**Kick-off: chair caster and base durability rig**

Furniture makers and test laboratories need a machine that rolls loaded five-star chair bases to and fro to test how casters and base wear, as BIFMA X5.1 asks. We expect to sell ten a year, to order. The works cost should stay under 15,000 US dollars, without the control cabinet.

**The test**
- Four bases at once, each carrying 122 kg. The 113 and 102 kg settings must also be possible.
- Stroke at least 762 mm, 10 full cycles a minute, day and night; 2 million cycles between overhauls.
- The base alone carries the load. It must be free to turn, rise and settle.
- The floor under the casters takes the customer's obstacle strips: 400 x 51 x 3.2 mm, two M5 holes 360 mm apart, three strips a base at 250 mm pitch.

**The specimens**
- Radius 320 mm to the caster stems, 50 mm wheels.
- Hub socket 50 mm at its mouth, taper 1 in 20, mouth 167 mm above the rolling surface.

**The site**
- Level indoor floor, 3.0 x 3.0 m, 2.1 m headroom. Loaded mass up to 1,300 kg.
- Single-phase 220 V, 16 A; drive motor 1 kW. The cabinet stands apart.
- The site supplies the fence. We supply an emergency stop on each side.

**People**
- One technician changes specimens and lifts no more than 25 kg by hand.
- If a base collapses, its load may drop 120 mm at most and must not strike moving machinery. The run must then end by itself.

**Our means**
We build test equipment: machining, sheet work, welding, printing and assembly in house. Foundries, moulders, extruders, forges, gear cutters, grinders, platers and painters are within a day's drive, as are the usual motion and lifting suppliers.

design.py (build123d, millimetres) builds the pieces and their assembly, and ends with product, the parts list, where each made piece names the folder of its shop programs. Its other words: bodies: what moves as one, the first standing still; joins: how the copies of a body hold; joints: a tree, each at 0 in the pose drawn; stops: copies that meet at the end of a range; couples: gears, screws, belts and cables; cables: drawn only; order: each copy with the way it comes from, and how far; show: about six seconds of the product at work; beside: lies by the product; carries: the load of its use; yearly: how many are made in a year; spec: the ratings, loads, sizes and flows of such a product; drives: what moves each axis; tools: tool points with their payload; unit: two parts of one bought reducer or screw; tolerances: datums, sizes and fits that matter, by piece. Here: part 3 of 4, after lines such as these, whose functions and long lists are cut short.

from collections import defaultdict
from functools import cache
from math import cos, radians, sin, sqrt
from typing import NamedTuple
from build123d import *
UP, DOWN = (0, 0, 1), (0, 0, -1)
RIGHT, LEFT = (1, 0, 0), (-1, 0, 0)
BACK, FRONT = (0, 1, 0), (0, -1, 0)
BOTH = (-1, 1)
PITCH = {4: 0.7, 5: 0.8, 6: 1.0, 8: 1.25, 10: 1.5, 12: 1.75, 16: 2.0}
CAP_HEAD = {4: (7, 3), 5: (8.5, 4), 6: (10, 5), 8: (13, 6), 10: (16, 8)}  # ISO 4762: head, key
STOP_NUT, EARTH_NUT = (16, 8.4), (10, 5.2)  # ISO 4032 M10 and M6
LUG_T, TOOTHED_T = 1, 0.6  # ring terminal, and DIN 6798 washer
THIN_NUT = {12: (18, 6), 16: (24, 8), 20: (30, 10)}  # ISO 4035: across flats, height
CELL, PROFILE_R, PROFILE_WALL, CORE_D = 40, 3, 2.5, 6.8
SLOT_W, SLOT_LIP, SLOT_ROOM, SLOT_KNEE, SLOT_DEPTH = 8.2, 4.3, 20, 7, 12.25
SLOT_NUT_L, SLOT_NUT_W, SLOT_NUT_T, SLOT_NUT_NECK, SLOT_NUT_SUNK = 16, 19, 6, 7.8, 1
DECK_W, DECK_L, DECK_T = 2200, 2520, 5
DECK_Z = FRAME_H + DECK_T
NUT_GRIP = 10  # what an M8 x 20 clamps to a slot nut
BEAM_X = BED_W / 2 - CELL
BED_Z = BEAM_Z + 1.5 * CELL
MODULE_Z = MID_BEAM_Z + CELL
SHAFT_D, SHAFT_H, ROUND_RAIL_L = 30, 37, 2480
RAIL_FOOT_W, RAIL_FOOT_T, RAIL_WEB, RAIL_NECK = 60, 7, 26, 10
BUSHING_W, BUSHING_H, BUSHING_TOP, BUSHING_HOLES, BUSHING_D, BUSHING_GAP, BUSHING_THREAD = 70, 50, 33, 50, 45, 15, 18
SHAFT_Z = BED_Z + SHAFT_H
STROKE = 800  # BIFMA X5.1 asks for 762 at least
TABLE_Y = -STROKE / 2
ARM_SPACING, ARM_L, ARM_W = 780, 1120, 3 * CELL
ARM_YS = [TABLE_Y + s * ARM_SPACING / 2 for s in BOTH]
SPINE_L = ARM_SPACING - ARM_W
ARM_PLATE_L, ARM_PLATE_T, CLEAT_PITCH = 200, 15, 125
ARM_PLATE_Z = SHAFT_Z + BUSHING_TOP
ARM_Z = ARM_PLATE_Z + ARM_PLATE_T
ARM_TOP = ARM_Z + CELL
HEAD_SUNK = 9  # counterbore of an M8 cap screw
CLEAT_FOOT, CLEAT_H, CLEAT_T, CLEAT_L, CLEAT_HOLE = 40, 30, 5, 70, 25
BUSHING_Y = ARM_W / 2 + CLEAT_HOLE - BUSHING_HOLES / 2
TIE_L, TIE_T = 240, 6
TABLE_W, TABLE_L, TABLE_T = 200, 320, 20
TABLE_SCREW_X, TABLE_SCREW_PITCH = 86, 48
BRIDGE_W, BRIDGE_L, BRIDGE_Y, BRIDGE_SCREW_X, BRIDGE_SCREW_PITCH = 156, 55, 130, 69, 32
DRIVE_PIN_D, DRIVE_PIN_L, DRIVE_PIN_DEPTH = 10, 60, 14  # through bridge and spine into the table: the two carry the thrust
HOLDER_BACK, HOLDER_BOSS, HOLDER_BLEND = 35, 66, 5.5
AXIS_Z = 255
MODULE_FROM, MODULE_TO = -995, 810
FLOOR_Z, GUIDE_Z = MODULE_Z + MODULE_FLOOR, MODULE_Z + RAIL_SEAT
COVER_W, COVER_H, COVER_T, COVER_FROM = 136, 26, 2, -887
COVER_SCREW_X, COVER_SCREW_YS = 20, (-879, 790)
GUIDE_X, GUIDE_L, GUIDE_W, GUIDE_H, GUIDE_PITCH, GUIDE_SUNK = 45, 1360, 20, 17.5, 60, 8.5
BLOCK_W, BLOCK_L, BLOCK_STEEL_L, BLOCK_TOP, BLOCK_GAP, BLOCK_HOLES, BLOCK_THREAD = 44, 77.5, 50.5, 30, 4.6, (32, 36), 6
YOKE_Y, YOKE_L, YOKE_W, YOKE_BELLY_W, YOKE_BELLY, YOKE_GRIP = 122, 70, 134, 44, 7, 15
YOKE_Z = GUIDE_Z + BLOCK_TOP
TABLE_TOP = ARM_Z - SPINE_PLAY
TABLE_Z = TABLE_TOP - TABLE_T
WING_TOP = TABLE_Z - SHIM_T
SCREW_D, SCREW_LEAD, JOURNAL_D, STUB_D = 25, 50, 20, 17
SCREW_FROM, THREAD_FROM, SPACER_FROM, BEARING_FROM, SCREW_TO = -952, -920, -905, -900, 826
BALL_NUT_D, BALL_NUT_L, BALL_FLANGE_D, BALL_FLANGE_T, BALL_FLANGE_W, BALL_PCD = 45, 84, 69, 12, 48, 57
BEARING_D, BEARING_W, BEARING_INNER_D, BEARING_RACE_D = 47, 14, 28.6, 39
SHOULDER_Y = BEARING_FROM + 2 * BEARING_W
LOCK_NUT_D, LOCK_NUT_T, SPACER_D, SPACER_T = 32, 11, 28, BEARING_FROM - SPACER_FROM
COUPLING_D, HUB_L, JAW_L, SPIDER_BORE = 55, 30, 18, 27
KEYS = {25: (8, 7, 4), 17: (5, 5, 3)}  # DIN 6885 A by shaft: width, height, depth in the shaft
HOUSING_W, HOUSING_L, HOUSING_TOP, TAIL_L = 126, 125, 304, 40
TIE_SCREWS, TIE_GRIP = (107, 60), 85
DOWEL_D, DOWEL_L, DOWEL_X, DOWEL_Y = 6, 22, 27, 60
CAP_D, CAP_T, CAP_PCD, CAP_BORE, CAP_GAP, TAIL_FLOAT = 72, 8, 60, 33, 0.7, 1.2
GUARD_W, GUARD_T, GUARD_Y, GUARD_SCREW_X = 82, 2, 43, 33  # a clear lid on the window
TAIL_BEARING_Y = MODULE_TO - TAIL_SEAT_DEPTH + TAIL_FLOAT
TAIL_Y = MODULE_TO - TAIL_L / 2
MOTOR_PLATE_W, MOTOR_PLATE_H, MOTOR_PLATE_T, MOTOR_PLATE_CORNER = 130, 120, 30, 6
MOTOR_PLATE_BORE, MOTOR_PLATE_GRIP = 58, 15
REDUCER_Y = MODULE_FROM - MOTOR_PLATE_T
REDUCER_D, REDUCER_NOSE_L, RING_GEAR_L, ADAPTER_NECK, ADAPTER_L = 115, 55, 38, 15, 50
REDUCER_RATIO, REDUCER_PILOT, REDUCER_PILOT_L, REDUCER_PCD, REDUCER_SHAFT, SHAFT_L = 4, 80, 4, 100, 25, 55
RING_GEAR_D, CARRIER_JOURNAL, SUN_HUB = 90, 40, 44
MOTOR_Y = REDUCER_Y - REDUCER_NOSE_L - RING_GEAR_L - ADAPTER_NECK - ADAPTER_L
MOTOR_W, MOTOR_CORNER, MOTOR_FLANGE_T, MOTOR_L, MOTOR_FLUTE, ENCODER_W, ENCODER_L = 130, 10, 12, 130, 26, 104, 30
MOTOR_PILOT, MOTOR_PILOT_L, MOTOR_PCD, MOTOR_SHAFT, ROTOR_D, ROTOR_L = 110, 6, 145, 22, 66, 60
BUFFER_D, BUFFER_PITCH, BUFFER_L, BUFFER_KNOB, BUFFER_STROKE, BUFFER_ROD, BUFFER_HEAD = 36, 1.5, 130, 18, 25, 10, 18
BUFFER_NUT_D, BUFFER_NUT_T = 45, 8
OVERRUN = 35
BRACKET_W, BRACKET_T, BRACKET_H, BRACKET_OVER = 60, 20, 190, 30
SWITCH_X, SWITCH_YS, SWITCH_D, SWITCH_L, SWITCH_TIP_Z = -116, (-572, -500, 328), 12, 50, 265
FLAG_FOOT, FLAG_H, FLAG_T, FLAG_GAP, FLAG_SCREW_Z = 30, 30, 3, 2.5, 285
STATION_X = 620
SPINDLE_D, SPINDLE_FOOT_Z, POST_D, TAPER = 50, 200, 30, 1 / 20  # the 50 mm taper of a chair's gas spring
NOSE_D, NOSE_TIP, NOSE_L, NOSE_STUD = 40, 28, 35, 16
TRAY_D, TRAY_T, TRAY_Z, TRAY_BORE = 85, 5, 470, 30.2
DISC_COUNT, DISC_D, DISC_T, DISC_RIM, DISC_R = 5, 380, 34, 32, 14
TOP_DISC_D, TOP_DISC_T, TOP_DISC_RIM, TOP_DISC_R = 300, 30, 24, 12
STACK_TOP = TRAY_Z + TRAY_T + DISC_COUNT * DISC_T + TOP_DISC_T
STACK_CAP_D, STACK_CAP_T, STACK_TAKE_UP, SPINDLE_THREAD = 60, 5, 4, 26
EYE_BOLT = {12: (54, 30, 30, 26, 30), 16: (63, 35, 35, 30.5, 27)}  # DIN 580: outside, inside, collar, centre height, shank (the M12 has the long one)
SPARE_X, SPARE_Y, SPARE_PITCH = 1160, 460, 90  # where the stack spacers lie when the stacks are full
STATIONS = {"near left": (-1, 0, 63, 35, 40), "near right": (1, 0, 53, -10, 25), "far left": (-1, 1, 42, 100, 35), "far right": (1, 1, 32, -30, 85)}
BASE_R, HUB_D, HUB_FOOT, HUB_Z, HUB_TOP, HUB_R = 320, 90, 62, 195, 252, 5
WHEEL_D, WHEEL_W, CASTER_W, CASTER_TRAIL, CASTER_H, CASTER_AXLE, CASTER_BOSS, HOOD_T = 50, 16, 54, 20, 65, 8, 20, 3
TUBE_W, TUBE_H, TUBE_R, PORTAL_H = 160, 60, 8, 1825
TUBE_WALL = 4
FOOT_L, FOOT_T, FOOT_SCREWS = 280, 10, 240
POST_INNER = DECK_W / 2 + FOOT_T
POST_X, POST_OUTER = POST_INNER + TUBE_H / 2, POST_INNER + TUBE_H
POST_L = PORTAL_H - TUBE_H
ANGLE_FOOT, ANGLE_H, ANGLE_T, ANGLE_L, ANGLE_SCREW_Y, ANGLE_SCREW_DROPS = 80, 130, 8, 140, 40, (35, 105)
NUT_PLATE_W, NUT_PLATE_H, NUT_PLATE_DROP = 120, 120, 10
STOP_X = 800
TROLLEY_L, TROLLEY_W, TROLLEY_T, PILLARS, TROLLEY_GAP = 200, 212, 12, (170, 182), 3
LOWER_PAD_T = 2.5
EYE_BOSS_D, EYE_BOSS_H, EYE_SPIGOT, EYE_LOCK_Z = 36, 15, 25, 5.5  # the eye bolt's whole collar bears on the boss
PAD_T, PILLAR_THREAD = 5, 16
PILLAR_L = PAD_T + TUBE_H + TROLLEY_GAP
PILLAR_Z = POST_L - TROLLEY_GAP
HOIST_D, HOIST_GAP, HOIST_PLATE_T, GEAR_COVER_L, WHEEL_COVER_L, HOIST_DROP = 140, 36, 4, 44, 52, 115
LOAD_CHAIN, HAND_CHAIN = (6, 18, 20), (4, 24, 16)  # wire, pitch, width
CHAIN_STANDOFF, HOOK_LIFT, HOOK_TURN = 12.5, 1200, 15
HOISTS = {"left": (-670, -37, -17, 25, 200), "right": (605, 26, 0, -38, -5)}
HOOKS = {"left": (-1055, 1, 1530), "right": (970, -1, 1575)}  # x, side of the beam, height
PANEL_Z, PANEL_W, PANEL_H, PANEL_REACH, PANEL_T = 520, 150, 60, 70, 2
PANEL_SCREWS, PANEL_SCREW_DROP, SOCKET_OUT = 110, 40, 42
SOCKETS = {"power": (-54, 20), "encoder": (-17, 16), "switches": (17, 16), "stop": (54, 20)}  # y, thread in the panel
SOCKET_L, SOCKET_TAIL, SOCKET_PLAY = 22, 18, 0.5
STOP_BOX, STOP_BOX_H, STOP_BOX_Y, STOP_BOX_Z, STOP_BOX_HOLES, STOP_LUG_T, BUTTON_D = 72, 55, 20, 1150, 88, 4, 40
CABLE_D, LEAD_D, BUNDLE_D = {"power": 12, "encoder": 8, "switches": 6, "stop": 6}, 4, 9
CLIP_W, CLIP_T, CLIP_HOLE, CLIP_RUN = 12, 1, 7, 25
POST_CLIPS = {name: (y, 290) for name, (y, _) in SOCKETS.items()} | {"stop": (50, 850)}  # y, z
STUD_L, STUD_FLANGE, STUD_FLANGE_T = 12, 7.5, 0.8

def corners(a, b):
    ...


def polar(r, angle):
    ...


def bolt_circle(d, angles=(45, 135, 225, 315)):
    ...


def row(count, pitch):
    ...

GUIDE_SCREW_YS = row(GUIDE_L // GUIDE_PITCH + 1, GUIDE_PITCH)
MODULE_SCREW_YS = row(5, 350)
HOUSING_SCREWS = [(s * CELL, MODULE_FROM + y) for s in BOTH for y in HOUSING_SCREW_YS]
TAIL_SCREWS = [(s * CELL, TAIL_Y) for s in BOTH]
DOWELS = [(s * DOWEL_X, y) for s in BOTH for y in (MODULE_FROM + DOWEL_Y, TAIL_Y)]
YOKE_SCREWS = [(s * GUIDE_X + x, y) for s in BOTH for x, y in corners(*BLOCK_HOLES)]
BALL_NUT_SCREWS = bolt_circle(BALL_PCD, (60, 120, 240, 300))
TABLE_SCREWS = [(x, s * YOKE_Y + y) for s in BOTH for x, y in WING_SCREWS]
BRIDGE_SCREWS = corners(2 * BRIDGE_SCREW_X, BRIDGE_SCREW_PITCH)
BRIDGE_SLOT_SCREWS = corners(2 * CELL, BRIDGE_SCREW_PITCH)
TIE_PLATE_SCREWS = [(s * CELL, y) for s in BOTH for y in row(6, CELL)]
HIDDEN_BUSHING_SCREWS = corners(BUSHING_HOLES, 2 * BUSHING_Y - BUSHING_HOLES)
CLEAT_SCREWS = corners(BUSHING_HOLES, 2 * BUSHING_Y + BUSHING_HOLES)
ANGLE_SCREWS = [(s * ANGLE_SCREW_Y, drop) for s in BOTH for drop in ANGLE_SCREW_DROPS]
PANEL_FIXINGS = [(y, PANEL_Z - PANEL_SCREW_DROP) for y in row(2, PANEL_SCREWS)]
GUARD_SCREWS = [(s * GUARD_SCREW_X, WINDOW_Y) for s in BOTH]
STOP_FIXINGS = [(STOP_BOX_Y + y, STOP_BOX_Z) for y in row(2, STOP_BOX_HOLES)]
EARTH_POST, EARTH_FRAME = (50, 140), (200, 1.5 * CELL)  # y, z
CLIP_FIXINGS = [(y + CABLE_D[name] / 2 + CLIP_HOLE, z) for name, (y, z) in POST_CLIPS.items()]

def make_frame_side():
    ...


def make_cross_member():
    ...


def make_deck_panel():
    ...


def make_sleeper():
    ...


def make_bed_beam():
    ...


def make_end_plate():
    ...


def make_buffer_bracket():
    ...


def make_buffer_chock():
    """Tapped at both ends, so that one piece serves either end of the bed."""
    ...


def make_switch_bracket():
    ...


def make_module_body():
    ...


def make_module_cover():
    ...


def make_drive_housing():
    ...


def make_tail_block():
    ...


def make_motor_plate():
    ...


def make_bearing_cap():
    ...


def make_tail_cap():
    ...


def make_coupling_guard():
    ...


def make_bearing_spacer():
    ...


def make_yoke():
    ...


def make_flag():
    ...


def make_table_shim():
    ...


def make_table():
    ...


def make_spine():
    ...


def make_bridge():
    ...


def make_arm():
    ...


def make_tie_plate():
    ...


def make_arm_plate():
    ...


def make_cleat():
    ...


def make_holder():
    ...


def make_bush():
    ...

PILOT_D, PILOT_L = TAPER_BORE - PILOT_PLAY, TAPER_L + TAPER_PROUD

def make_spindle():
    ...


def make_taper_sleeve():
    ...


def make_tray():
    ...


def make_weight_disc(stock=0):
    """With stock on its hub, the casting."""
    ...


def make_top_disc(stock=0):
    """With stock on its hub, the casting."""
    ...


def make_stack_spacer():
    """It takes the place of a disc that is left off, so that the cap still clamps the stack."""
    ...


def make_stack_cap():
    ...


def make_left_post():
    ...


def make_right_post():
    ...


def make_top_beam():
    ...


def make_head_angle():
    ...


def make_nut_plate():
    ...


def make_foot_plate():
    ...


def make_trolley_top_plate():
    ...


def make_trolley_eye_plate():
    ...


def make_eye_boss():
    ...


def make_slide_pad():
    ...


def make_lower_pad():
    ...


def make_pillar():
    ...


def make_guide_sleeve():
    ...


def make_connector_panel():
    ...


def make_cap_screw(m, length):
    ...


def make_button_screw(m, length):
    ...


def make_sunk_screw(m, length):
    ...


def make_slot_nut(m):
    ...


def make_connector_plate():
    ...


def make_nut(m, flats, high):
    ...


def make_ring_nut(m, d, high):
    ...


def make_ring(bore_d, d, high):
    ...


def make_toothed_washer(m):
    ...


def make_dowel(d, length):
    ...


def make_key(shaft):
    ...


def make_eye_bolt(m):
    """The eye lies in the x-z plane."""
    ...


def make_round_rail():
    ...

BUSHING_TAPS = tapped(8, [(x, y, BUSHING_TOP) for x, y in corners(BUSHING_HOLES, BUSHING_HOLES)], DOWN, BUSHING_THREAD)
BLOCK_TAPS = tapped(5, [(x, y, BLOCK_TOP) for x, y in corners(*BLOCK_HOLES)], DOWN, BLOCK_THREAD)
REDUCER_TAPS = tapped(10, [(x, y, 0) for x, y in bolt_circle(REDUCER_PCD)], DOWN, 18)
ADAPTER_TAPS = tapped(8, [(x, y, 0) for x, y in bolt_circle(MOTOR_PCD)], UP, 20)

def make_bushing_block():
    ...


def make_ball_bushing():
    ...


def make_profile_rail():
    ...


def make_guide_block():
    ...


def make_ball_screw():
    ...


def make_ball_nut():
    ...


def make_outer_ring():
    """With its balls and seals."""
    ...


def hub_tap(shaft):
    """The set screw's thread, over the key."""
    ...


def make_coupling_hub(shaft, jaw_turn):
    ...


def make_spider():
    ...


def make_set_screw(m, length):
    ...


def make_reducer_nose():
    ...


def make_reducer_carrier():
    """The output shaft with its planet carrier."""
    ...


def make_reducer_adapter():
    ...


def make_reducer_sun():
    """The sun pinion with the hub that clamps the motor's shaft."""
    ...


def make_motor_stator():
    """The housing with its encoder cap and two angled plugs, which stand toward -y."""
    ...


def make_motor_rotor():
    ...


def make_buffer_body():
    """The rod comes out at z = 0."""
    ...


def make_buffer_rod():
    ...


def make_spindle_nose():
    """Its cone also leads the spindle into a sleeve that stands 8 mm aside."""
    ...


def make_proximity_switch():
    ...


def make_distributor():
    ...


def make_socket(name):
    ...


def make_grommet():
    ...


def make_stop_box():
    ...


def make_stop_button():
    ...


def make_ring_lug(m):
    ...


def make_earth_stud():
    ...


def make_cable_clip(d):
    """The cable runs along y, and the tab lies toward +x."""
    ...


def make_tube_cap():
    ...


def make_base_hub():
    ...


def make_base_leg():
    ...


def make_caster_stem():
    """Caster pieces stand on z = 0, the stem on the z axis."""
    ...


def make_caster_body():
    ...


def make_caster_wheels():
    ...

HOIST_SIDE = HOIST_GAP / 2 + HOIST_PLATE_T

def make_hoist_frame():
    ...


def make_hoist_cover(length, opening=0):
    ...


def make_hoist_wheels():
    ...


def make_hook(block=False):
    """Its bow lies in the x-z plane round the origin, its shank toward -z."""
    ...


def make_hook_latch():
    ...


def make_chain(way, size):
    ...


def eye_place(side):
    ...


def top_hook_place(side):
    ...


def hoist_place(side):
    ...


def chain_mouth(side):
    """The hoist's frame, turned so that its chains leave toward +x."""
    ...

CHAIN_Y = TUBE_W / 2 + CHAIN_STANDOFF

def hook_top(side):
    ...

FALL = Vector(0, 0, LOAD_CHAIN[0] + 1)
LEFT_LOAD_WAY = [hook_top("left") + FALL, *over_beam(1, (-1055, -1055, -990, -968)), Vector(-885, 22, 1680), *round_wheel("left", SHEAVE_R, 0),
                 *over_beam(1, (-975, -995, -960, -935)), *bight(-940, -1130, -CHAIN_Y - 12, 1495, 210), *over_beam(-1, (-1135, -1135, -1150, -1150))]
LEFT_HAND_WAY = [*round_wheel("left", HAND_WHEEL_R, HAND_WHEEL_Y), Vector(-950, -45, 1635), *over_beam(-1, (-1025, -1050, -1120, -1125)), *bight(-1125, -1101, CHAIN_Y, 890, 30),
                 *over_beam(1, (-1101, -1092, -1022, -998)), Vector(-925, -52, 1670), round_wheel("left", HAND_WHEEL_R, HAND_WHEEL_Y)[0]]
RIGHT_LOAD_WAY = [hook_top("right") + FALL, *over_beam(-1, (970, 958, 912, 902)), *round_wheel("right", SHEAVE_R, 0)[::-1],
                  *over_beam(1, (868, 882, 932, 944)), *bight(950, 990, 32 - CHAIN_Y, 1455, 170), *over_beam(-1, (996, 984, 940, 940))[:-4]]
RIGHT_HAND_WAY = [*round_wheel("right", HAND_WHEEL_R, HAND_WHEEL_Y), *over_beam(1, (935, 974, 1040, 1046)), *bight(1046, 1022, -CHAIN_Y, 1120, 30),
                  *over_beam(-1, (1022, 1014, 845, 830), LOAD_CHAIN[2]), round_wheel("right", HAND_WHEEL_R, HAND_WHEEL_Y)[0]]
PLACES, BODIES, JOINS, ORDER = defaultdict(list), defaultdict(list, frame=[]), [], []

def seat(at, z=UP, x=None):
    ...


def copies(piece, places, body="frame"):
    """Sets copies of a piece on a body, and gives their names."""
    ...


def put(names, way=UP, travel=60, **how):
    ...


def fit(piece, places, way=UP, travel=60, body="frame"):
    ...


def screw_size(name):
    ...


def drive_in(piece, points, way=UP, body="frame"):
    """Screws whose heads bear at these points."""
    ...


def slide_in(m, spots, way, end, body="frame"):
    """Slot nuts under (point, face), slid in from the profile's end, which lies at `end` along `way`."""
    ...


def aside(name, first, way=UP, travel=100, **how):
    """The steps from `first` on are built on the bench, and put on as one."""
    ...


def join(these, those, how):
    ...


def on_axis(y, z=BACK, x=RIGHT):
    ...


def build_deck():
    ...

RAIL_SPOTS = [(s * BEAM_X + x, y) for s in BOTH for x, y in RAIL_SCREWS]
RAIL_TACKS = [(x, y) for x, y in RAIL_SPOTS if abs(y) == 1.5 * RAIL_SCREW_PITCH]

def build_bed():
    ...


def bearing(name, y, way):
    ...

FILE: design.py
def build_module():
    body = fit("Module body", [Pos(0, 0, MODULE_Z)], UP, 120)
    drive_in("Cap screw M8x20, thread lock", [(0, y, MODULE_Z + NUT_GRIP) for y in MODULE_SCREW_YS])
    fit("Profile rail", [Pos(s * GUIDE_X, 0, GUIDE_Z) for s in BOTH], UP, 80)
    drive_in("Cap screw M5x20", [(s * GUIDE_X, y, GUIDE_Z + GUIDE_H - GUIDE_SUNK) for s in BOTH for y in GUIDE_SCREW_YS])
    yoke_ys = [TABLE_Y + e * YOKE_Y for e in BOTH]
    for y in yoke_ys:
        fit("Guide block", [Pos(s * GUIDE_X, y, GUIDE_Z) for s in BOTH], BACK, GUIDE_L / 2 + BLOCK_L - y, "carriage")
    join(fit("Dowel", [Pos(x, y, MODULE_Z) for x, y in DOWELS]), body, "press")  # m6 in H7, drawn at size and shut in at both ends

    # The screw is dressed on the bench, where a hook spanner swings freely round both lock nuts; the drive housing goes over its bearings afterwards.
    first, nut_y, cap_y = len(ORDER), yoke_ys[1] + YOKE_L / 2, MODULE_FROM + HOUSING_L + CAP_GAP
    put(copies("Ball screw", [on_axis(0, BACK, UP)], "ball screw") + copies("Ball nut", [on_axis(nut_y)], "carriage"))
    for y in reversed(yoke_ys):
        fit("Yoke", [Pos(0, y, AXIS_Z)], FRONT, y + YOKE_L - SCREW_FROM, "carriage")
    fit("Bearing cap", [on_axis(cap_y)], FRONT, HOUSING_L)
    for k in (1, 0):
        bearing("Thrust bearing", BEARING_FROM + k * BEARING_W, FRONT)
    fit("Bearing spacer", [on_axis(SPACER_FROM)], FRONT, body="ball screw")
    fit("Bearing lock nut", [on_axis(SPACER_FROM, FRONT)], FRONT, body="ball screw")
    fit("Drive housing", [Pos(0, MODULE_FROM, AXIS_Z)], FRONT, HOUSING_L)
    drive_in("Cap screw M5x20", [(x, cap_y + CAP_T, AXIS_Z + z) for x, z in bolt_circle(CAP_PCD)], BACK)
    fit("Tail block", [Pos(0, TAIL_Y, AXIS_Z)], BACK)
    bearing("Tail bearing", TAIL_BEARING_Y, BACK)
    fit("Bearing spacer", [on_axis(TAIL_BEARING_Y + BEARING_W)], BACK, body="ball screw")
    fit("Bearing lock nut", [on_axis(TAIL_BEARING_Y + BEARING_W + SPACER_T)], BACK, body="ball screw")
    fit("Tail cap", [on_axis(MODULE_TO)], BACK)
    drive_in("Cap screw M5x20", [(x, MODULE_TO + CAP_T, AXIS_Z + z) for x, z in bolt_circle(CAP_PCD)], BACK)
    aside("screw drive", first, UP, 120)
    drive_in("Cap screw M8x120", [(x, y, HOUSING_TOP - HEAD_SUNK) for x, y in HOUSING_SCREWS + TAIL_SCREWS])
    drive_in("Cap screw M5x20", [(x, y + dy, YOKE_Z + YOKE_GRIP) for y in yoke_ys for x, dy in YOKE_SCREWS], body="carriage")
    for x, z in BALL_NUT_SCREWS:
        put(copies("Cap screw M6x25", [seat((x, nut_y + BALL_FLANGE_T, AXIS_Z + z), BACK)], "carriage"), path=[[0, 30, 0], [x, 30, 0], [x, 30, 120]])
    fit("Flag", [seat((-TABLE_W / 2, yoke_ys[0], SWITCH_TIP_Z + FLAG_GAP), BACK, LEFT)], body="carriage")
    drive_in("Button screw M5x10, nylon patch", [(-TABLE_W / 2 - FLAG_T, yoke_ys[0] + y, FLAG_SCREW_Z) for y in row(2, CELL / 2)], LEFT, "carriage")


def shaft_key(end, y, way):
    """The key of the shaft that ends at y and points along `way`."""
    fit(f"{end} key", [on_axis(y - way[1] * HUB_L / 2, way, UP)], body="ball screw")


def coupling_hub(end, shaft, y, way):
    _, high, sunk_in = KEYS[shaft]
    fit(f"{end} coupling hub", [on_axis(y, way, UP)], way, 80, "ball screw")
    drive_in("Set screw M5x12", [(0, y - way[1] * HUB_L / 2, AXIS_Z + shaft / 2 + high - sunk_in + 12)], UP, "ball screw")


def build_drive():
    shaft_key("Screw", SCREW_FROM, FRONT)
    coupling_hub("Screw", STUB_D, SCREW_FROM, FRONT)
    fit("Coupling spider", [on_axis(SCREW_FROM, FRONT, UP)], FRONT, 60, "ball screw")
    first = len(ORDER)
    put([*copies("Reducer nose", [on_axis(REDUCER_Y)]), *copies("Reducer ring gear", [on_axis(REDUCER_Y - REDUCER_NOSE_L, FRONT)]),
         *copies("Reducer adapter", [on_axis(MOTOR_Y)]), *copies("Reducer carrier", [on_axis(REDUCER_Y, BACK, UP)], "ball screw"),
         *copies("Reducer sun", [on_axis(MOTOR_Y)], "motor rotor")])
    shaft_key("Reducer", REDUCER_Y + SHAFT_L, BACK)
    fit("Motor plate", [on_axis(REDUCER_Y)], BACK)
    drive_in("Cap screw M10x30", [(x, REDUCER_Y + MOTOR_PLATE_GRIP, AXIS_Z + z) for x, z in bolt_circle(REDUCER_PCD)], BACK)
    coupling_hub("Reducer", REDUCER_SHAFT, REDUCER_Y + SHAFT_L, BACK)
    aside("reducer", first, FRONT)
    fit("Cap screw M8x100", [seat((x, MODULE_FROM + TIE_GRIP, AXIS_Z + z), BACK) for x, z in corners(*TIE_SCREWS)], BACK, HOUSING_L + MOTOR_PLATE_T)
    put(copies("Motor stator", [on_axis(MOTOR_Y)]) + copies("Motor rotor", [on_axis(MOTOR_Y)], "motor rotor"), FRONT)
    join(["Reducer sun-1"], ["Motor rotor-1"], "clamp")
    drive_in("Cap screw M8x30", [(x, MOTOR_Y - MOTOR_FLANGE_T, AXIS_Z + z) for x, z in bolt_circle(MOTOR_PCD)], FRONT)
    fit("Coupling guard", [Pos(0, MODULE_FROM, HOUSING_TOP)])
    drive_in("Button screw M5x10, nylon patch", [(x, MODULE_FROM + y, HOUSING_TOP + GUARD_T) for x, y in GUARD_SCREWS])
    fit("Module cover", [Pos(0, 0, HOUSING_TOP)])  # for service it slides out from under the table, toward the far end
    drive_in("Button screw M5x10, nylon patch", [(s * COVER_SCREW_X, y, HOUSING_TOP + COVER_T) for s in BOTH for y in COVER_SCREW_YS])


def build_carriage():
    on, level = {"body": "carriage"}, ARM_Z + CELL / 2
    fit("Table shim", [Pos(x, TABLE_Y + y, WING_TOP) for x, y in corners(2 * TABLE_SCREW_X, 2 * YOKE_Y)], **on)
    table = fit("Table", [Pos(0, TABLE_Y, TABLE_Z)], **on)
    drive_in("Cap screw M8x35", [(x, TABLE_Y + y, TABLE_TOP) for x, y in TABLE_SCREWS], **on)
    tie_ys = [TABLE_Y + s * (ARM_SPACING + ARM_W - TIE_L) / 2 for s in BOTH]
    bridge_ys = [TABLE_Y + s * BRIDGE_Y for s in BOTH]
    tops = [(x, at + y) for ys, spots in ((tie_ys, TIE_PLATE_SCREWS), (bridge_ys, BRIDGE_SLOT_SCREWS)) for at in ys for x, y in spots]
    fit("Spine", [seat((0, TABLE_Y, level), BACK)], **on)
    slide_in(6, [((x, y, ARM_TOP), UP) for x, y in tops if abs(y - TABLE_Y) < SPINE_L / 2], BACK, TABLE_Y + SPINE_L / 2, **on)
    fit("Bridge", [Pos(0, y, TABLE_TOP) for y in bridge_ys], **on)
    join(fit("Drive pin", [Pos(0, y, TABLE_TOP - DRIVE_PIN_DEPTH) for y in bridge_ys], UP, DRIVE_PIN_L + 5, **on), table, "press")  # m6 in H7, drawn at size
    drive_in("Cap screw M8x60", [(x, at + y, ARM_TOP + TIE_T) for at in bridge_ys for x, y in BRIDGE_SCREWS], **on)
    for e, at in zip(BOTH, ARM_YS):
        for y in (at - e * BUSHING_Y, at + e * BUSHING_Y):
            for s in BOTH:
                place = [Pos(s * BEAM_X, y, SHAFT_Z)]
                block, bushing = copies("Bushing block", place, **on), copies("Ball bushing", place, **on)
                put(block + bushing, (0, e, 0), ROUND_RAIL_L / 2 + BUSHING_W - e * y)
                join(bushing, block, "press")  # its maker holds it with a screw and circlips
        fit("Arm plate", [seat((s * BEAM_X, at, ARM_PLATE_Z), UP, (s, 0, 0)) for s in BOTH], **on)
        drive_in("Cap screw M8x20, thread lock", [(s * BEAM_X + x, at + y, ARM_Z - HEAD_SUNK) for s in BOTH for x, y in HIDDEN_BUSHING_SCREWS], **on)
        fit("Arm", [seat((0, at, level), RIGHT)], **on)
        cleat_xs = [s * (BEAM_X + x) for s in BOTH for x in (0, CLEAT_PITCH)]
        screw_xs = [x + dx for x in cleat_xs for dx in row(2, BUSHING_HOLES)]
        slide_in(6, [((x, y, ARM_TOP), UP) for x, y in tops if abs(y - at) < ARM_W / 2], RIGHT, ARM_L / 2, **on)
        slide_in(8, [((x, at + s * ARM_W / 2, level), (0, s, 0)) for s in BOTH for x in screw_xs], RIGHT, ARM_L / 2, **on)
        for s in BOTH:
            fit("Cleat", [seat((x, at + s * ARM_W / 2, ARM_Z), (s, 0, 0), (0, s, 0)) for x in cleat_xs], **on)
            drive_in("Button screw M8x16, thread lock", [(x, at + s * (ARM_W / 2 + CLEAT_T), level) for x in screw_xs], (0, s, 0), **on)
        for screw, out in (("Cap screw M8x35", BEAM_X), ("Cap screw M8x20, thread lock", BEAM_X + CLEAT_PITCH)):
            drive_in(screw, [(s * out + x, at + y, ARM_Z + CLEAT_T) for s in BOTH for x, y in CLEAT_SCREWS], **on)
    fit("Tie plate", [Pos(0, y, ARM_TOP) for y in tie_ys], **on)
    drive_in("Countersunk screw M6x16, thread lock", [(x, y, ARM_TOP + TIE_T) for x, y in tops], **on)
    # The module is the master: the carriage, run from end to end, draws the round rails parallel to it, and they are tightened behind it.
    drive_in("Cap screw M6x16", [(x, y, BED_Z + RAIL_FOOT_T) for x, y in RAIL_SPOTS if (x, y) not in RAIL_TACKS])


JOINTS = [
    {"name": "stroke", "type": "slide", "on": "frame", "moves": "carriage", "at": [0, TABLE_Y, AXIS_Z], "axis": BACK, "range": [-OVERRUN, STROKE + OVERRUN]},
    {"name": "ball screw", "type": "hinge", "on": "frame", "moves": "ball screw", "at": [0, SHOULDER_Y, AXIS_Z], "axis": BACK},
    {"name": "motor rotor", "type": "hinge", "on": "frame", "moves": "motor rotor", "at": [0, MOTOR_Y, AXIS_Z], "axis": BACK},
]
STOPS = [{"joint": "stroke", "at": -OVERRUN, "between": ["Arm plate-1", "Buffer rod-1"]},
         {"joint": "stroke", "at": STROKE + OVERRUN, "between": ["Arm plate-3", "Buffer rod-2"]}]
SWIVELS, WHEELS = [], []
FLOAT = ARM_Z - HUB_TOP
LOAD_LIFT = PILOT_L + NOSE_L + 5


def build_station(name):
    s, arm, leg_turn, grip_turn, eye_turn = STATIONS[name]
    x, y, body, outward = s * STATION_X, ARM_YS[arm], f"{name} station", (s, 0, 0)
    first = len(ORDER)
    holder = fit("Holder", [seat((x, y, ARM_Z), UP, outward)], body="carriage")
    bush = fit("Bush", [Pos(x, y, ARM_TOP)], body="carriage")
    join(bush, holder, "press")
    aside(f"{name} holder", first, outward)
    drive_in("Cap screw M8x55", [(s * (ARM_L / 2 + HOLDER_BACK), y + e * CELL, ARM_Z + CELL / 2) for e in BOTH], outward, "carriage")

    first = len(ORDER)
    turns = [leg_turn + 72 * k for k in range(5)]
    hub = copies("Chair base hub", [Pos(x, y, 0)], body)
    legs = copies("Chair base leg", [Pos(x, y, 0) * Rot(0, 0, turn) for turn in turns], body)
    put(hub + legs)
    sleeve = fit("Taper sleeve", [Pos(x, y, SPINDLE_FOOT_Z)], body=body)
    join(sleeve, hub, "press")  # a self-holding taper, which is driven out on the bench after the test
    JOINTS.append({"name": body, "type": "turn-slide", "on": "carriage", "moves": body, "at": [x, y, ARM_Z], "axis": UP,
                   "range": {"slide": [0, FLOAT], "turn": [-180, 180]}, "holds_by": "load"})  # its weights keep it on the deck; it turns without end
    for k, (leg, (dx, dy)) in enumerate(zip(legs, bolt_circle(2 * BASE_R, turns)), 1):
        swivel, wheel = f"{name} caster {k}", f"{name} caster wheel {k}"
        foot, axle = (x + dx, y + dy, DECK_Z), (x + dx, y + dy + CASTER_TRAIL, DECK_Z + WHEEL_D / 2)
        stem, wheels = copies("Caster stem", [Pos(foot)], body), copies("Caster wheels", [seat(axle, RIGHT)], wheel)
        put(stem + copies("Caster body", [Pos(foot)], swivel) + wheels, DOWN, 30)
        join(stem, [leg], "press")  # a grip ring on the stem holds it
        JOINTS.append({"name": swivel, "type": "hinge", "on": body, "moves": swivel, "at": [*foot[:2], DECK_Z + CASTER_H], "axis": UP})
        JOINTS.append({"name": wheel, "type": "hinge", "on": swivel, "moves": wheel, "at": axle, "axis": RIGHT})
        SWIVELS.append(swivel)
        WHEELS.append(wheel)
    aside(f"{name} specimen", first, outward, 3 * BASE_R)
    STOPS.append({"joint": f"{body}.slide", "at": 0, "between": [wheels[0], f"Deck panel-{1 if s < 0 else 2}"]})
    STOPS.append({"joint": f"{body}.slide", "at": FLOAT, "between": hub + bush})

    # The load only stands in the sleeve: the hoist lifts it clear, and the base rolls out from under it.
    load = f"{name} load"
    JOINTS.append({"name": load, "type": "slide", "on": body, "moves": load, "at": [x, y, HUB_TOP], "axis": UP, "range": [0, LOAD_LIFT], "comes_out": True})
    STOPS.append({"joint": load, "at": 0, "between": fit("Spindle", [Pos(x, y, SPINDLE_FOOT_Z)], UP, 200, load) + sleeve})
    fit("Spindle nose", [Pos(x, y, SPINDLE_FOOT_Z)], DOWN, 20, load)
    aside(f"{name} spindle", len(ORDER) - 2, UP, 220)
    fit("Tray", [Pos(x, y, TRAY_Z)], UP, 220, load)
    for k in range(DISC_COUNT):
        fit("Weight disc", [Pos(x, y, TRAY_Z + TRAY_T + k * DISC_T) * Rot(0, 0, grip_turn)], UP, 220, load)
    fit("Top disc", [Pos(x, y, STACK_TOP - TOP_DISC_T) * Rot(0, 0, grip_turn)], body=load)
    fit("Stack cap", [Pos(x, y, STACK_TOP)], body=load)
    fit("Eye bolt M12", [Pos(x, y, STACK_TOP + STACK_CAP_T) * Rot(0, 0, eye_turn)], body=load)

def build_portal():
    for s, name in zip(BOTH, ("Left post", "Right post")):
        first, outward, inward = len(ORDER), (s, 0, 0), (-s, 0, 0)
        post = fit(name, [seat((s * POST_X, 0, POST_L / 2), UP, outward)])
        join(fit("Foot plate", [seat((s * DECK_W / 2, 0, CELL), outward)], inward), post, "weld")  # MIG fillets
        join(fit("Nut plate", [seat((s * (POST_INNER + TUBE_WALL), 0, POST_L - NUT_PLATE_DROP - NUT_PLATE_H / 2), outward)], UP, 140), post, "weld")
        if s > 0:
            join(fit("Earth stud", [seat((POST_OUTER, *EARTH_POST), RIGHT)], RIGHT), post, "weld")
        aside(name.lower(), first, outward)
        drive_in("Button screw M8x20", [(s * POST_INNER, y, CELL + z) for y, z in corners(FOOT_SCREWS, CELL)], outward)
        join(fit("Grommet", [seat((s * POST_OUTER, STOP_BOX_Y, STOP_BOX_Z), outward)], outward), post, "press")
    first = len(ORDER)
    beam = fit("Top beam", [seat((0, 0, POST_L + TUBE_H / 2), RIGHT, UP)])
    join(fit("Head angle", [seat((s * POST_INNER, 0, POST_L), (0, -s, 0), (-s, 0, 0)) for s in BOTH], DOWN), beam, "weld")  # MIG fillets
    join(fit("Stop nut", [seat((s * STOP_X, 0, POST_L), DOWN, BACK) for s in BOTH], DOWN), beam, "weld")
    join(fit("Grommet", [seat((s * POST_X, 0, POST_L), DOWN) for s in BOTH], DOWN), beam, "press")
    aside("top beam", first, UP, 150)
    for s in BOTH:
        drive_in("Cap screw M8x30", [(s * (POST_INNER - ANGLE_T), y, POST_L - drop) for y, drop in ANGLE_SCREWS], (-s, 0, 0))
        join(fit("Tube cap", [seat((s * POST_OUTER, 0, POST_L + TUBE_H / 2), (s, 0, 0), UP)], (s, 0, 0)), beam, "press")
    drive_in("Stop screw M10x12", [(s * STOP_X, 0, POST_L - STOP_NUT[1]) for s in BOTH], DOWN)


def build_hoist(side, s, number):
    x, body = HOISTS[side][0], f"{side} trolley"
    on, posts = {"body": body}, [(x + dx, y) for dx, y in corners(*PILLARS)]
    first = len(ORDER)
    under = fit("Trolley eye plate", [Pos(x, 0, PILLAR_Z - TROLLEY_T)], **on)
    join(fit("Eye boss", [eye_place(side) * Rot(0, 0, 90)], DOWN, **on), under, "weld")  # a MIG fillet all round
    eye = fit("Eye bolt M16", [eye_place(side) * seat((0, 0, 0), DOWN, BACK)], DOWN, **on)
    lock = eye_place(side) * seat((0, 16 / 2 + 12, EYE_LOCK_Z), BACK)  # it keeps the hoist from twisting the eye bolt loose
    fit("Set screw M5x12", [lock], Plane(lock).z_dir, 20, body)
    fit("Pillar", [Pos(px, y, PILLAR_Z) for px, y in posts], **on)
    drive_in("Cap screw M8x25", [(px, y, PILLAR_Z - TROLLEY_T) for px, y in posts], DOWN, **on)
    fit("Lower pad", [Pos(x, 0, PILLAR_Z)], UP, PILLAR_L + 5, **on)
    fit("Guide sleeve", [Pos(px, y, PILLAR_Z + LOWER_PAD_T) for px, y in posts], UP, PILLAR_L, **on)
    aside(body, first, DOWN)
    fit("Slide pad", [Pos(x, 0, PORTAL_H)], **on)
    fit("Trolley top plate", [Pos(x, 0, PORTAL_H + PAD_T)], **on)
    drive_in("Cap screw M8x25", [(px, y, PORTAL_H + PAD_T + TROLLEY_T) for px, y in posts], **on)
    out = s * (STOP_X - (CAP_HEAD[10][0] + TROLLEY_L) / 2) - x
    meet = s * (HOISTS["left"][0] - HOISTS["right"][0] + TROLLEY_L)
    # Pushed by hand, and kept by its pad's friction; it goes further once the other trolley is pushed back
    JOINTS.append({"name": body, "type": "slide", "on": "frame", "moves": body, "at": [x, 0, PORTAL_H], "axis": RIGHT, "range": sorted((out, meet))})
    STOPS.append({"joint": body, "at": out, "between": [*under, f"Stop nut-{number}"]})
    STOPS.append({"joint": body, "at": meet, "between": ["Trolley top plate-1", "Trolley top plate-2"]})

    place, hook, winch = hoist_place(side), top_hook_place(side), f"{side} hoist wheels"
    frame, wheels, top_hook = copies("Hoist frame", [place], body), copies("Hoist wheels", [place], winch), copies("Top hook", [hook], body)
    covers = copies("Hoist gear cover", [place * Pos(0, 0, HOIST_SIDE)], body) + copies("Hoist wheel cover", [chain_mouth(side) * seat((0, 0, -HOIST_SIDE), DOWN)], body)
    plane = Plane(hook)
    put(frame + wheels + top_hook + covers, path=[list(plane.z_dir * 10), list(plane.z_dir * 8 - plane.x_dir * 40)])
    join(top_hook, eye, "linked")
    fit("Hook latch", [hook], plane.x_dir, 20, body)  # it comes riveted to the hook, and springs aside for the eye
    for chain, guide in (("load", frame), ("hand", covers[1:])):
        join(put(copies(f"{side.title()} {chain} chain", [Pos(0, 0, 0)], body), in_place="threaded"), guide, "linked")
    hook_x, hook_side, hook_z = HOOKS[side]
    hanging = [seat((hook_x, hook_side * CHAIN_Y, hook_z), DOWN, (*polar(1, HOOK_TURN), 0))]
    put(copies("Load hook", hanging, f"{side} hook") + copies("Hook latch", hanging, f"{side} hook"), DOWN)
    JOINTS.append({"name": winch, "type": "hinge", "on": body, "moves": winch, "at": list(place.position), "axis": list(Plane(place).z_dir), "holds_by": frame + wheels})
    JOINTS.append({"name": f"{side} hook", "type": "cord", "on": body, "moves": f"{side} hook", "at": list(hook_top(side) + FALL), "axis": DOWN, "range": [0, HOOK_LIFT]})


def build_electrics():
    fit("Connector panel", [Pos(POST_OUTER, 0, PANEL_Z)], RIGHT)
    drive_in("Button screw M4x8, nylon patch", [(POST_OUTER + PANEL_T, y, z) for y, z in PANEL_FIXINGS], RIGHT)
    for name, (y, m) in SOCKETS.items():
        fit(f"{name.title()} socket", [Pos(POST_OUTER + SOCKET_OUT, y, PANEL_Z)])
        fit(f"Socket nut M{m}", [seat((POST_OUTER + SOCKET_OUT, y, PANEL_Z - PANEL_T), DOWN)], DOWN, 25)
    for s in BOTH:
        outward = (s, 0, 0)
        station = [seat((s * POST_OUTER, STOP_BOX_Y, STOP_BOX_Z), outward)]
        put(copies("Stop box", station) + copies("Stop button", station), outward)
        drive_in("Button screw M4x8, nylon patch", [(s * (POST_OUTER + STOP_LUG_T), y, z) for y, z in STOP_FIXINGS], outward)
    for name, spot in POST_CLIPS.items():
        fit(f"Cable clip {CABLE_D[name]}", [seat((POST_OUTER, *spot), RIGHT)], RIGHT)
    drive_in("Button screw M4x8, nylon patch", [(POST_OUTER + 2 * CLIP_T, y, z) for y, z in CLIP_FIXINGS], RIGHT)
    for x, spot, lead in ((POST_OUTER + STUD_FLANGE_T, EARTH_POST, BACK), (DECK_W / 2, EARTH_FRAME, UP)):
        fit("Toothed washer M6", [seat((x, *spot), RIGHT)], RIGHT)  # it bites through the coat
        fit("Earth lug", [seat((x + TOOTHED_T, *spot), RIGHT, lead)], RIGHT)
    fit("Earth nut", [seat((POST_OUTER + STUD_FLANGE_T + TOOTHED_T + LUG_T, *EARTH_POST), RIGHT)], RIGHT)
    drive_in("Cap screw M6x12", [(DECK_W / 2 + TOOTHED_T + LUG_T, *EARTH_FRAME)], RIGHT)


build_deck()
build_bed()
build_module()
build_drive()
build_carriage()
for station in STATIONS:
    build_station(station)
build_portal()
build_hoist("left", -1, 1)
build_hoist("right", 1, 2)
build_electrics()
SPARES = fit("Stack spacer", [Pos(SPARE_X, SPARE_Y + y, 0) for y in row(len(STATIONS), SPARE_PITCH)])


def placed(name, piece):
    return [place * piece for place in PLACES[name]]


if __name__ == "__main__":
    assembly = Compound(children=[
        *placed("Frame side", make_frame_side()),  # Frame side
        *placed("Cross member", make_cross_member()),  # Cross member
        *placed("Deck panel", make_deck_panel()),  # Deck panel
        *placed("Sleeper", make_sleeper()),  # Sleeper
        *placed("Bed beam", make_bed_beam()),  # Bed beam
        *placed("End plate", make_end_plate()),  # End plate
        *placed("Buffer bracket", make_buffer_bracket()),  # Buffer bracket
        *placed("Buffer chock", make_buffer_chock()),  # Buffer chock
        *placed("Switch bracket", make_switch_bracket()),  # Switch bracket
        *placed("Module body", make_module_body()),  # Module body
        *placed("Module cover", make_module_cover()),  # Module cover
        *placed("Drive housing", make_drive_housing()),  # Drive housing
        *placed("Tail block", make_tail_block()),  # Tail block
        *placed("Motor plate", make_motor_plate()),  # Motor plate
        *placed("Bearing cap", make_bearing_cap()),  # Bearing cap
        *placed("Tail cap", make_tail_cap()),  # Tail cap
        *placed("Coupling guard", make_coupling_guard()),  # Coupling guard
        *placed("Bearing spacer", make_bearing_spacer()),  # Bearing spacer
        *placed("Yoke", make_yoke()),  # Yoke
        *placed("Flag", make_flag()),  # Flag
        *placed("Table", make_table()),  # Table
        *placed("Table shim", make_table_shim()),  # Table shim
        *placed("Spine", make_spine()),  # Spine
        *placed("Bridge", make_bridge()),  # Bridge
        *placed("Arm", make_arm()),  # Arm
        *placed("Tie plate", make_tie_plate()),  # Tie plate
        *placed("Arm plate", make_arm_plate()),  # Arm plate
        *placed("Cleat", make_cleat()),  # Cleat
        *placed("Holder", make_holder()),  # Holder
        *placed("Bush", make_bush()),  # Bush
        *placed("Spindle", make_spindle()),  # Spindle
        *placed("Taper sleeve", make_taper_sleeve()),  # Taper sleeve
        *placed("Tray", make_tray()),  # Tray
        *placed("Weight disc", make_weight_disc()),  # Weight disc
        *placed("Top disc", make_top_disc()),  # Top disc
        *placed("Stack spacer", make_stack_spacer()),  # Stack spacer
        *placed("Stack cap", make_stack_cap()),  # Stack cap
        *placed("Left post", make_left_post()),  # Left post
        *placed("Right post", make_right_post()),  # Right post
        *placed("Top beam", make_top_beam()),  # Top beam
        *placed("Head angle", make_head_angle()),  # Head angle
        *placed("Nut plate", make_nut_plate()),  # Nut plate
        *placed("Foot plate", make_foot_plate()),  # Foot plate
        *placed("Trolley top plate", make_trolley_top_plate()),  # Trolley top plate
        *placed("Trolley eye plate", make_trolley_eye_plate()),  # Trolley eye plate
        *placed("Eye boss", make_eye_boss()),  # Eye boss
        *placed("Slide pad", make_slide_pad()),  # Slide pad
        *placed("Lower pad", make_lower_pad()),  # Lower pad
        *placed("Pillar", make_pillar()),  # Pillar
        *placed("Guide sleeve", make_guide_sleeve()),  # Guide sleeve
        *placed("Connector panel", make_connector_panel()),  # Connector panel
        *placed("Round rail", make_round_rail()),  # Round rail
        *placed("Bushing block", make_bushing_block()),  # Bushing block
        *placed("Ball bushing", make_ball_bushing()),  # Ball bushing
        *placed("Profile rail", make_profile_rail()),  # Profile rail
        *placed("Guide block", make_guide_block()),  # Guide block
        *placed("Ball screw", make_ball_screw()),  # Ball screw
        *placed("Ball nut", make_ball_nut()),  # Ball nut
        *placed("Dowel", make_dowel(DOWEL_D, DOWEL_L)),  # Dowel
        *placed("Drive pin", make_dowel(DRIVE_PIN_D, DRIVE_PIN_L)),  # Drive pin
        *placed("Reducer nose", make_reducer_nose()),  # Reducer nose
        *placed("Reducer adapter", make_reducer_adapter()),  # Reducer adapter
        *placed("Reducer carrier", make_reducer_carrier()),  # Reducer carrier
        *placed("Reducer sun", make_reducer_sun()),  # Reducer sun
        *placed("Motor stator", make_motor_stator()),  # Motor stator
        *placed("Motor rotor", make_motor_rotor()),  # Motor rotor
        *placed("Buffer body", make_buffer_body()),  # Buffer body
        *placed("Buffer rod", make_buffer_rod()),  # Buffer rod
        *placed("Spindle nose", make_spindle_nose()),  # Spindle nose
        *placed("Proximity switch", make_proximity_switch()),  # Proximity switch
        *placed("Stop box", make_stop_box()),  # Stop box
        *placed("Stop button", make_stop_button()),  # Stop button
        *placed("Tube cap", make_tube_cap()),  # Tube cap
        *placed("Caster stem", make_caster_stem()),  # Caster stem
        *placed("Caster body", make_caster_body()),  # Caster body
        *placed("Caster wheels", make_caster_wheels()),  # Caster wheels
        *placed("Hoist frame", make_hoist_frame()),  # Hoist frame
        *placed("Hoist wheels", make_hoist_wheels()),  # Hoist wheels
        *placed("Hoist gear cover", make_hoist_cover(GEAR_COVER_L)),  # Hoist gear cover
        *placed("Hoist wheel cover", make_hoist_cover(WHEEL_COVER_L, HAND_CHAIN[2] + 1)),  # Hoist wheel cover
        *placed("Top hook", make_hook()),  # Top hook
        *placed("Load hook", make_hook(block=True)),  # Load hook
        *placed("Hook latch", make_hook_latch()),  # Hook latch
        *placed("Left load chain", make_chain(LEFT_LOAD_WAY, LOAD_CHAIN)),  # Left load chain
        *placed("Left hand chain", make_chain(LEFT_HAND_WAY, HAND_CHAIN)),  # Left hand chain
        *placed("Right load chain", make_chain(RIGHT_LOAD_WAY, LOAD_CHAIN)),  # Right load chain
        *placed("Right hand chain", make_chain(RIGHT_HAND_WAY, HAND_CHAIN)),  # Right hand chain
        *placed("Chair base hub", make_base_hub()),  # Chair base hub
        *placed("Chair base leg", make_base_leg()),  # Chair base leg
        *placed("Thrust bearing outer ring", make_outer_ring()),  # Thrust bearing outer ring
        *placed("Thrust bearing inner ring", make_ring(JOURNAL_D, BEARING_INNER_D, BEARING_W)),  # Thrust bearing inner ring
        *placed("Tail bearing outer ring", make_outer_ring()),  # Tail bearing outer ring
        *placed("Tail bearing inner ring", make_ring(JOURNAL_D, BEARING_INNER_D, BEARING_W)),  # Tail bearing inner ring
        *placed("Bearing lock nut", make_ring_nut(JOURNAL_D, LOCK_NUT_D, LOCK_NUT_T)),  # Bearing lock nut
        *placed("Screw key", make_key(STUB_D)),  # Screw key
        *placed("Reducer key", make_key(REDUCER_SHAFT)),  # Reducer key
        *placed("Screw coupling hub", make_coupling_hub(STUB_D, 0)),  # Screw coupling hub
        *placed("Reducer coupling hub", make_coupling_hub(REDUCER_SHAFT, 60)),  # Reducer coupling hub
        *placed("Coupling spider", make_spider()),  # Coupling spider
        *placed("Reducer ring gear", make_ring(RING_GEAR_D, REDUCER_D, RING_GEAR_L)),  # Reducer ring gear
        *placed("Buffer nut", make_ring_nut(BUFFER_D, BUFFER_NUT_D, BUFFER_NUT_T)),  # Buffer nut
        *placed("Switch nut", make_nut(12, *THIN_NUT[12])),  # Switch nut
        *placed("Switch distributor", make_distributor()),  # Switch distributor
        *placed("Power socket", make_socket("power")),  # Power socket
        *placed("Encoder socket", make_socket("encoder")),  # Encoder socket
        *placed("Switches socket", make_socket("switches")),  # Switches socket
        *placed("Stop socket", make_socket("stop")),  # Stop socket
        *placed("Grommet", make_grommet()),  # Grommet
        *placed("Socket nut M20", make_nut(20, *THIN_NUT[20])),  # Socket nut M20
        *placed("Socket nut M16", make_nut(16, *THIN_NUT[16])),  # Socket nut M16
        *placed("Earth lug", make_ring_lug(6)),  # Earth lug
        *placed("Eye bolt M12", make_eye_bolt(12)),  # Eye bolt M12
        *placed("Eye bolt M16", make_eye_bolt(16)),  # Eye bolt M16
        *placed("Stop nut", make_nut(10, *STOP_NUT)),  # Stop nut
        *placed("Earth stud", make_earth_stud()),  # Earth stud
        *placed("Earth nut", make_nut(6, *EARTH_NUT)),  # Earth nut
        *placed("Cable clip 4", make_cable_clip(4)),  # Cable clip 4
        *placed("Cable clip 6", make_cable_clip(6)),  # Cable clip 6
        *placed("Cable clip 8", make_cable_clip(8)),  # Cable clip 8
        *placed("Cable clip 9", make_cable_clip(9)),  # Cable clip 9
        *placed("Cable clip 12", make_cable_clip(12)),  # Cable clip 12
        *placed("Toothed washer M6", make_toothed_washer(6)),  # Toothed washer M6
        *placed("Connector plate", make_connector_plate()),  # Connector plate
        *placed("Slot nut M4", make_slot_nut(4)),  # Slot nut M4
        *placed("Slot nut M6", make_slot_nut(6)),  # Slot nut M6
        *placed("Slot nut M8", make_slot_nut(8)),  # Slot nut M8
        *placed("Cap screw M5x20", make_cap_screw(5, 20)),  # Cap screw M5x20
        *placed("Cap screw M6x12", make_cap_screw(6, 12)),  # Cap screw M6x12
        *placed("Cap screw M6x16", make_cap_screw(6, 16)),  # Cap screw M6x16
        *placed("Cap screw M6x25", make_cap_screw(6, 25)),  # Cap screw M6x25
        *placed("Cap screw M8x20, thread lock", make_cap_screw(8, 20)),  # Cap screw M8x20, thread lock
        *placed("Cap screw M8x25", make_cap_screw(8, 25)),  # Cap screw M8x25
        *placed("Cap screw M8x30", make_cap_screw(8, 30)),  # Cap screw M8x30
        *placed("Cap screw M8x30, thread lock", make_cap_screw(8, 30)),  # Cap screw M8x30, thread lock
        *placed("Cap screw M8x35", make_cap_screw(8, 35)),  # Cap screw M8x35
        *placed("Cap screw M8x55", make_cap_screw(8, 55)),  # Cap screw M8x55
        *placed("Cap screw M8x60", make_cap_screw(8, 60)),  # Cap screw M8x60
        *placed("Cap screw M8x100", make_cap_screw(8, 100)),  # Cap screw M8x100
        *placed("Cap screw M8x120", make_cap_screw(8, 120)),  # Cap screw M8x120
        *placed("Cap screw M10x30", make_cap_screw(10, 30)),  # Cap screw M10x30
        *placed("Cap screw M10x35", make_cap_screw(10, 35)),  # Cap screw M10x35
        *placed("Button screw M4x8, nylon patch", make_button_screw(4, 8)),  # Button screw M4x8, nylon patch
        *placed("Button screw M5x10, nylon patch", make_button_screw(5, 10)),  # Button screw M5x10, nylon patch
        *placed("Button screw M8x16, thread lock", make_button_screw(8, 16)),  # Button screw M8x16, thread lock
        *placed("Button screw M8x20", make_button_screw(8, 20)),  # Button screw M8x20
        *placed("Button screw M8x30", make_button_screw(8, 30)),  # Button screw M8x30
        *placed("Stop screw M10x12", make_cap_screw(10, 12)),  # Stop screw M10x12
        *placed("Countersunk screw M6x16", make_sunk_screw(6, 16)),  # Countersunk screw M6x16
        *placed("Countersunk screw M6x16, thread lock", make_sunk_screw(6, 16)),  # Countersunk screw M6x16, thread lock
        *placed("Set screw M5x12", make_set_screw(5, 12)),  # Set screw M5x12
    ])

# ---------------------------------------------------------------- parts list

PROFILE, PLATE, STEEL = "aluminium 6063-T6", "aluminium 6061-T6", "mild steel S235"
SILVER, BLUE, BLACK, OLIVE = "anodised aluminium", "#3d5180 anodised aluminium", "#16191a anodised aluminium", "#aaa88c anodised aluminium"
PALE, ZINC, DARK, HOIST_BLUE = "#b9c0b8 paint", "zinc steel", "blackened steel", "#34506f paint"
MADE = [
    (PROFILE, SILVER, ["Frame side", "Cross member", "Bed beam", "Spine", "Arm", "Cleat", "Switch bracket"]),
    (PROFILE, BLACK, ["Module body"]),
    (PLATE, SILVER, ["Sleeper", "Buffer chock", "Motor plate", "Table", "Arm plate"]),
    (PLATE, BLUE, ["End plate", "Tie plate", "Buffer bracket"]),
    (PLATE, BLACK, ["Drive housing", "Tail block", "Yoke"]),
    (PLATE, OLIVE, ["Holder", "Bridge"]),
    ("aluminium 5052-H32", "#4a4f50 anodised aluminium", ["Module cover"]),
    ("stainless steel 304", "stainless steel", ["Deck panel", "Connector panel", "Table shim"]),
    ("steel C45", DARK, ["Bearing cap", "Tail cap", "Bearing spacer"]),
    ("PC", "clear", ["Coupling guard"]),
    ("steel C45", "nickel", ["Spindle", "Taper sleeve", "Tray", "Stack spacer", "Stack cap"]),
    ("cast iron", "chrome", ["Weight disc", "Top disc"]),
    ("phosphor bronze", "bronze", ["Bush"]),
    (STEEL, PALE, ["Left post", "Right post", "Top beam", "Head angle", "Nut plate", "Foot plate"]),
    (STEEL, ZINC, ["Trolley top plate", "Trolley eye plate", "Eye boss", "Flag"]),
    ("steel C45", ZINC, ["Pillar"]),
    ("acetal (POM)", "#9aa09c plastic", ["Slide pad", "Lower pad", "Guide sleeve"]),
]


def thread(d, pitch, z0, z1, male=False):
    return [{"male": male, "d": d, "pitch": pitch, "from": [0, 0, z0], "to": [0, 0, z1]}]


def threads_of(h):
    return [{"male": False, "d": h.tap, "pitch": PITCH[h.tap], "from": p, "to": list(Vector(p) + Vector(h.along) * h.thread)} for p in h.at]


def unit(name, finish, grams, threads=(), material="steel", **more):
    return {"bought": name, "finish": finish, "material": material, "grams": grams, "threads": list(threads), **more}


STANDARDS = {"Cap": ("ISO4762", DARK), "Stop": ("ISO4762", DARK), "Button": ("ISO7380", ZINC), "Countersunk": ("ISO10642", ZINC), "Set": ("ISO4026", DARK)}
MOTOR = "AC servo motor 220 V 1 kW, 4.8 N m at 2000 rpm, 130 flange, 17-bit encoder, thermal protector"
REDUCER = "planetary reducer PLE120, ratio 4:1, 200 N m, clamp hub input"
BALL_SCREW = "rolled ball screw 25 x 50 lead with flanged nut, ends machined for 20 mm bearings"
COUPLING = "jaw coupling 55 x 78, 60 N m, keyed bores 25 and 17"
THRUST_BEARING = "angular contact ball bearing 7204 2RS"
BUSHING = "open linear ball bushing block SBR30UU, sealed"
BUFFER = "adjustable hydraulic shock absorber M36 x 1.5, stroke 25, 200 J"
HOIST = "hand chain hoist 0.25 t with ratchet brake"
BASE = "five-star chair base R320, chromed (specimen)"
CASTER = "twin-wheel chair castor 50, stem 11 x 22 (specimen)"
STOP_STATION = "emergency stop station, mushroom button 40, 2 NC contacts 24 V"
SOCKET_KINDS = {"power": "M23 power, 5 poles and leading earth, 630 V 20 A", "encoder": "M17 signal, 8 poles, screened, 60 V 3 A",
                "switches": "M12 A-coded, 5 poles, 60 V 4 A", "stop": "7/8 inch, 4 poles, 250 V 9 A"}

PIECES = {name: {"folder": name.lower().replace(" ", "_"), "material": material, "finish": finish} for material, finish, names in MADE for name in names}
PIECES["Buffer bracket"]["threads"] = thread(BUFFER_D, BUFFER_PITCH, 0, BRACKET_T)
PIECES |= {name: {"bought": f"{standard} {screw_size(name)}", "finish": finish}
           for kind, (standard, finish) in STANDARDS.items() for name in PLACES if name.startswith(f"{kind} screw")}
PIECES |= {f"Slot nut M{m}": unit(f"slot nut M{m} for slot 8", ZINC, 12, thread(m, PITCH[m], -SLOT_NUT_SUNK, -SLOT_LIP - SLOT_NUT_T)) for m in (4, 6, 8)}
PIECES |= {f"Cable clip {d}": unit(f"cushioned cable clamp (P-clip) {d} x {CLIP_W} for M4", ZINC, 5) for d in (LEAD_D, BUNDLE_D, *CABLE_D.values())}
PIECES |= {f"Eye bolt M{m}": unit(f"eye bolt DIN 580 M{m} x {EYE_BOLT[m][4]}", ZINC, grams, thread(m, PITCH[m], 0, -EYE_BOLT[m][4], True)) for m, grams in ((12, 170), (16, 280))}
PIECES |= {f"{side} {kind} chain": unit(HOIST, DARK, grams) for side in ("Left", "Right") for kind, grams in (("load", 1900), ("hand", 900))}
PIECES |= {f"{name.title()} socket": unit(f"keyed bulkhead socket {SOCKET_KINDS[name]}, rear cable gland, thread M{m} x 1.5", "nickel", 3 * m, thread(m, 1.5, 0, -SOCKET_TAIL, True), "brass")
           for name, (_, m) in SOCKETS.items()}
PIECES |= {
    "Round rail": unit("supported round rail SBR30 x 2480", "steel", 18000),
    "Bushing block": unit(BUSHING, "aluminium", 380, threads_of(BUSHING_TAPS), "aluminium"),
    "Ball bushing": unit(BUSHING, DARK, 230),
    "Profile rail": unit("profile rail HGR20 x 1360, size 20", "steel", 3000),
    "Guide block": unit("guide block HGH20CA, size 20, with wipers", "steel", 300, threads_of(BLOCK_TAPS)),
    "Ball screw": unit(BALL_SCREW, "steel", 6100, thread(JOURNAL_D, 1, THREAD_FROM, SPACER_FROM + 2, True) + thread(JOURNAL_D, 1, SCREW_TO, TAIL_BEARING_Y + BEARING_W + 2, True)),
    "Ball nut": unit(BALL_SCREW, "steel", 850),
    "Thrust bearing outer ring": unit(THRUST_BEARING, "steel", 80),
    "Thrust bearing inner ring": unit(THRUST_BEARING, "steel", 30),
    "Tail bearing outer ring": {"bought": "BEARING 6204"},
    "Tail bearing inner ring": {"bought": "BEARING 6204"},
    "Bearing lock nut": unit("self-locking bearing lock nut M20 x 1", DARK, 40, thread(JOURNAL_D, 1, 0, LOCK_NUT_T)),
    "Dowel": {"bought": f"ISO2338 {DOWEL_D}x{DOWEL_L}"},
    "Drive pin": {"bought": f"ISO2338 {DRIVE_PIN_D}x{DRIVE_PIN_L}"},
    "Connector plate": unit("profile connector plate for slot 8 and an M8 core screw", ZINC, 18),
    "Spindle nose": unit("conical polyurethane buffer 40 x 35, 95 Shore A, steel stud M10 with locking patch", "black rubber", 60, thread(10, PITCH[10], NOSE_STUD, 0, True), "TPU"),
    "Screw key": unit("parallel key DIN 6885 A 5 x 5 x 25", "steel", 5),
    "Reducer key": unit("parallel key DIN 6885 A 8 x 7 x 25", "steel", 10),
    "Screw coupling hub": unit(COUPLING, "aluminium", 190, threads_of(hub_tap(STUB_D)), "aluminium"),
    "Reducer coupling hub": unit(COUPLING, "aluminium", 170, threads_of(hub_tap(REDUCER_SHAFT)), "aluminium"),
    "Coupling spider": unit(COUPLING, "#b02a20 plastic", 20, material="TPU"),
    "Reducer nose": unit(REDUCER, "black paint", 2000, threads_of(REDUCER_TAPS)),
    "Reducer ring gear": unit(REDUCER, "steel", 1200),
    "Reducer adapter": unit(REDUCER, "#2c3033 paint", 1700, threads_of(ADAPTER_TAPS), "aluminium"),
    "Reducer carrier": unit(REDUCER, "steel", 1700),
    "Reducer sun": unit(REDUCER, "steel", 500),
    "Motor stator": unit(MOTOR, "black paint", 5300),
    "Motor rotor": unit(MOTOR, "steel", 1700),
    "Buffer body": unit(BUFFER, "#27485a paint", 700, thread(BUFFER_D, BUFFER_PITCH, 0, -BUFFER_L, True)),
    "Buffer rod": unit(BUFFER, DARK, 80),
    "Buffer nut": unit("slotted lock nut M36 x 1.5", ZINC, 35, thread(BUFFER_D, BUFFER_PITCH, 0, BUFFER_NUT_T)),
    "Proximity switch": unit("inductive proximity switch M12, 24 V PNP, range 4 mm (limit and home)", "nickel", 30, thread(SWITCH_D, 1, 0, -SWITCH_L, True), "brass"),
    "Switch nut": {"bought": "ISO4035 M12x1"},
    "Switch distributor": unit("passive sensor distributor 24 V, three keyed M8 ports and trunk", "black plastic", 90, material="PA6"),
    "Grommet": unit("push-in cable bushing, hole 12, bore 8", "black plastic", 1, material="PA6"),
    "Socket nut M20": {"bought": "ISO4035 M20x1.5"},
    "Socket nut M16": {"bought": "ISO4035 M16x1.5"},
    "Stop box": unit(STOP_STATION, "#e8c21c plastic", 150, material="PC"),
    "Stop button": unit(STOP_STATION, "#c0281e plastic", 40, material="PC"),
    "Earth lug": unit("crimp ring terminal 6 mm2", "steel", 3, material="copper"),
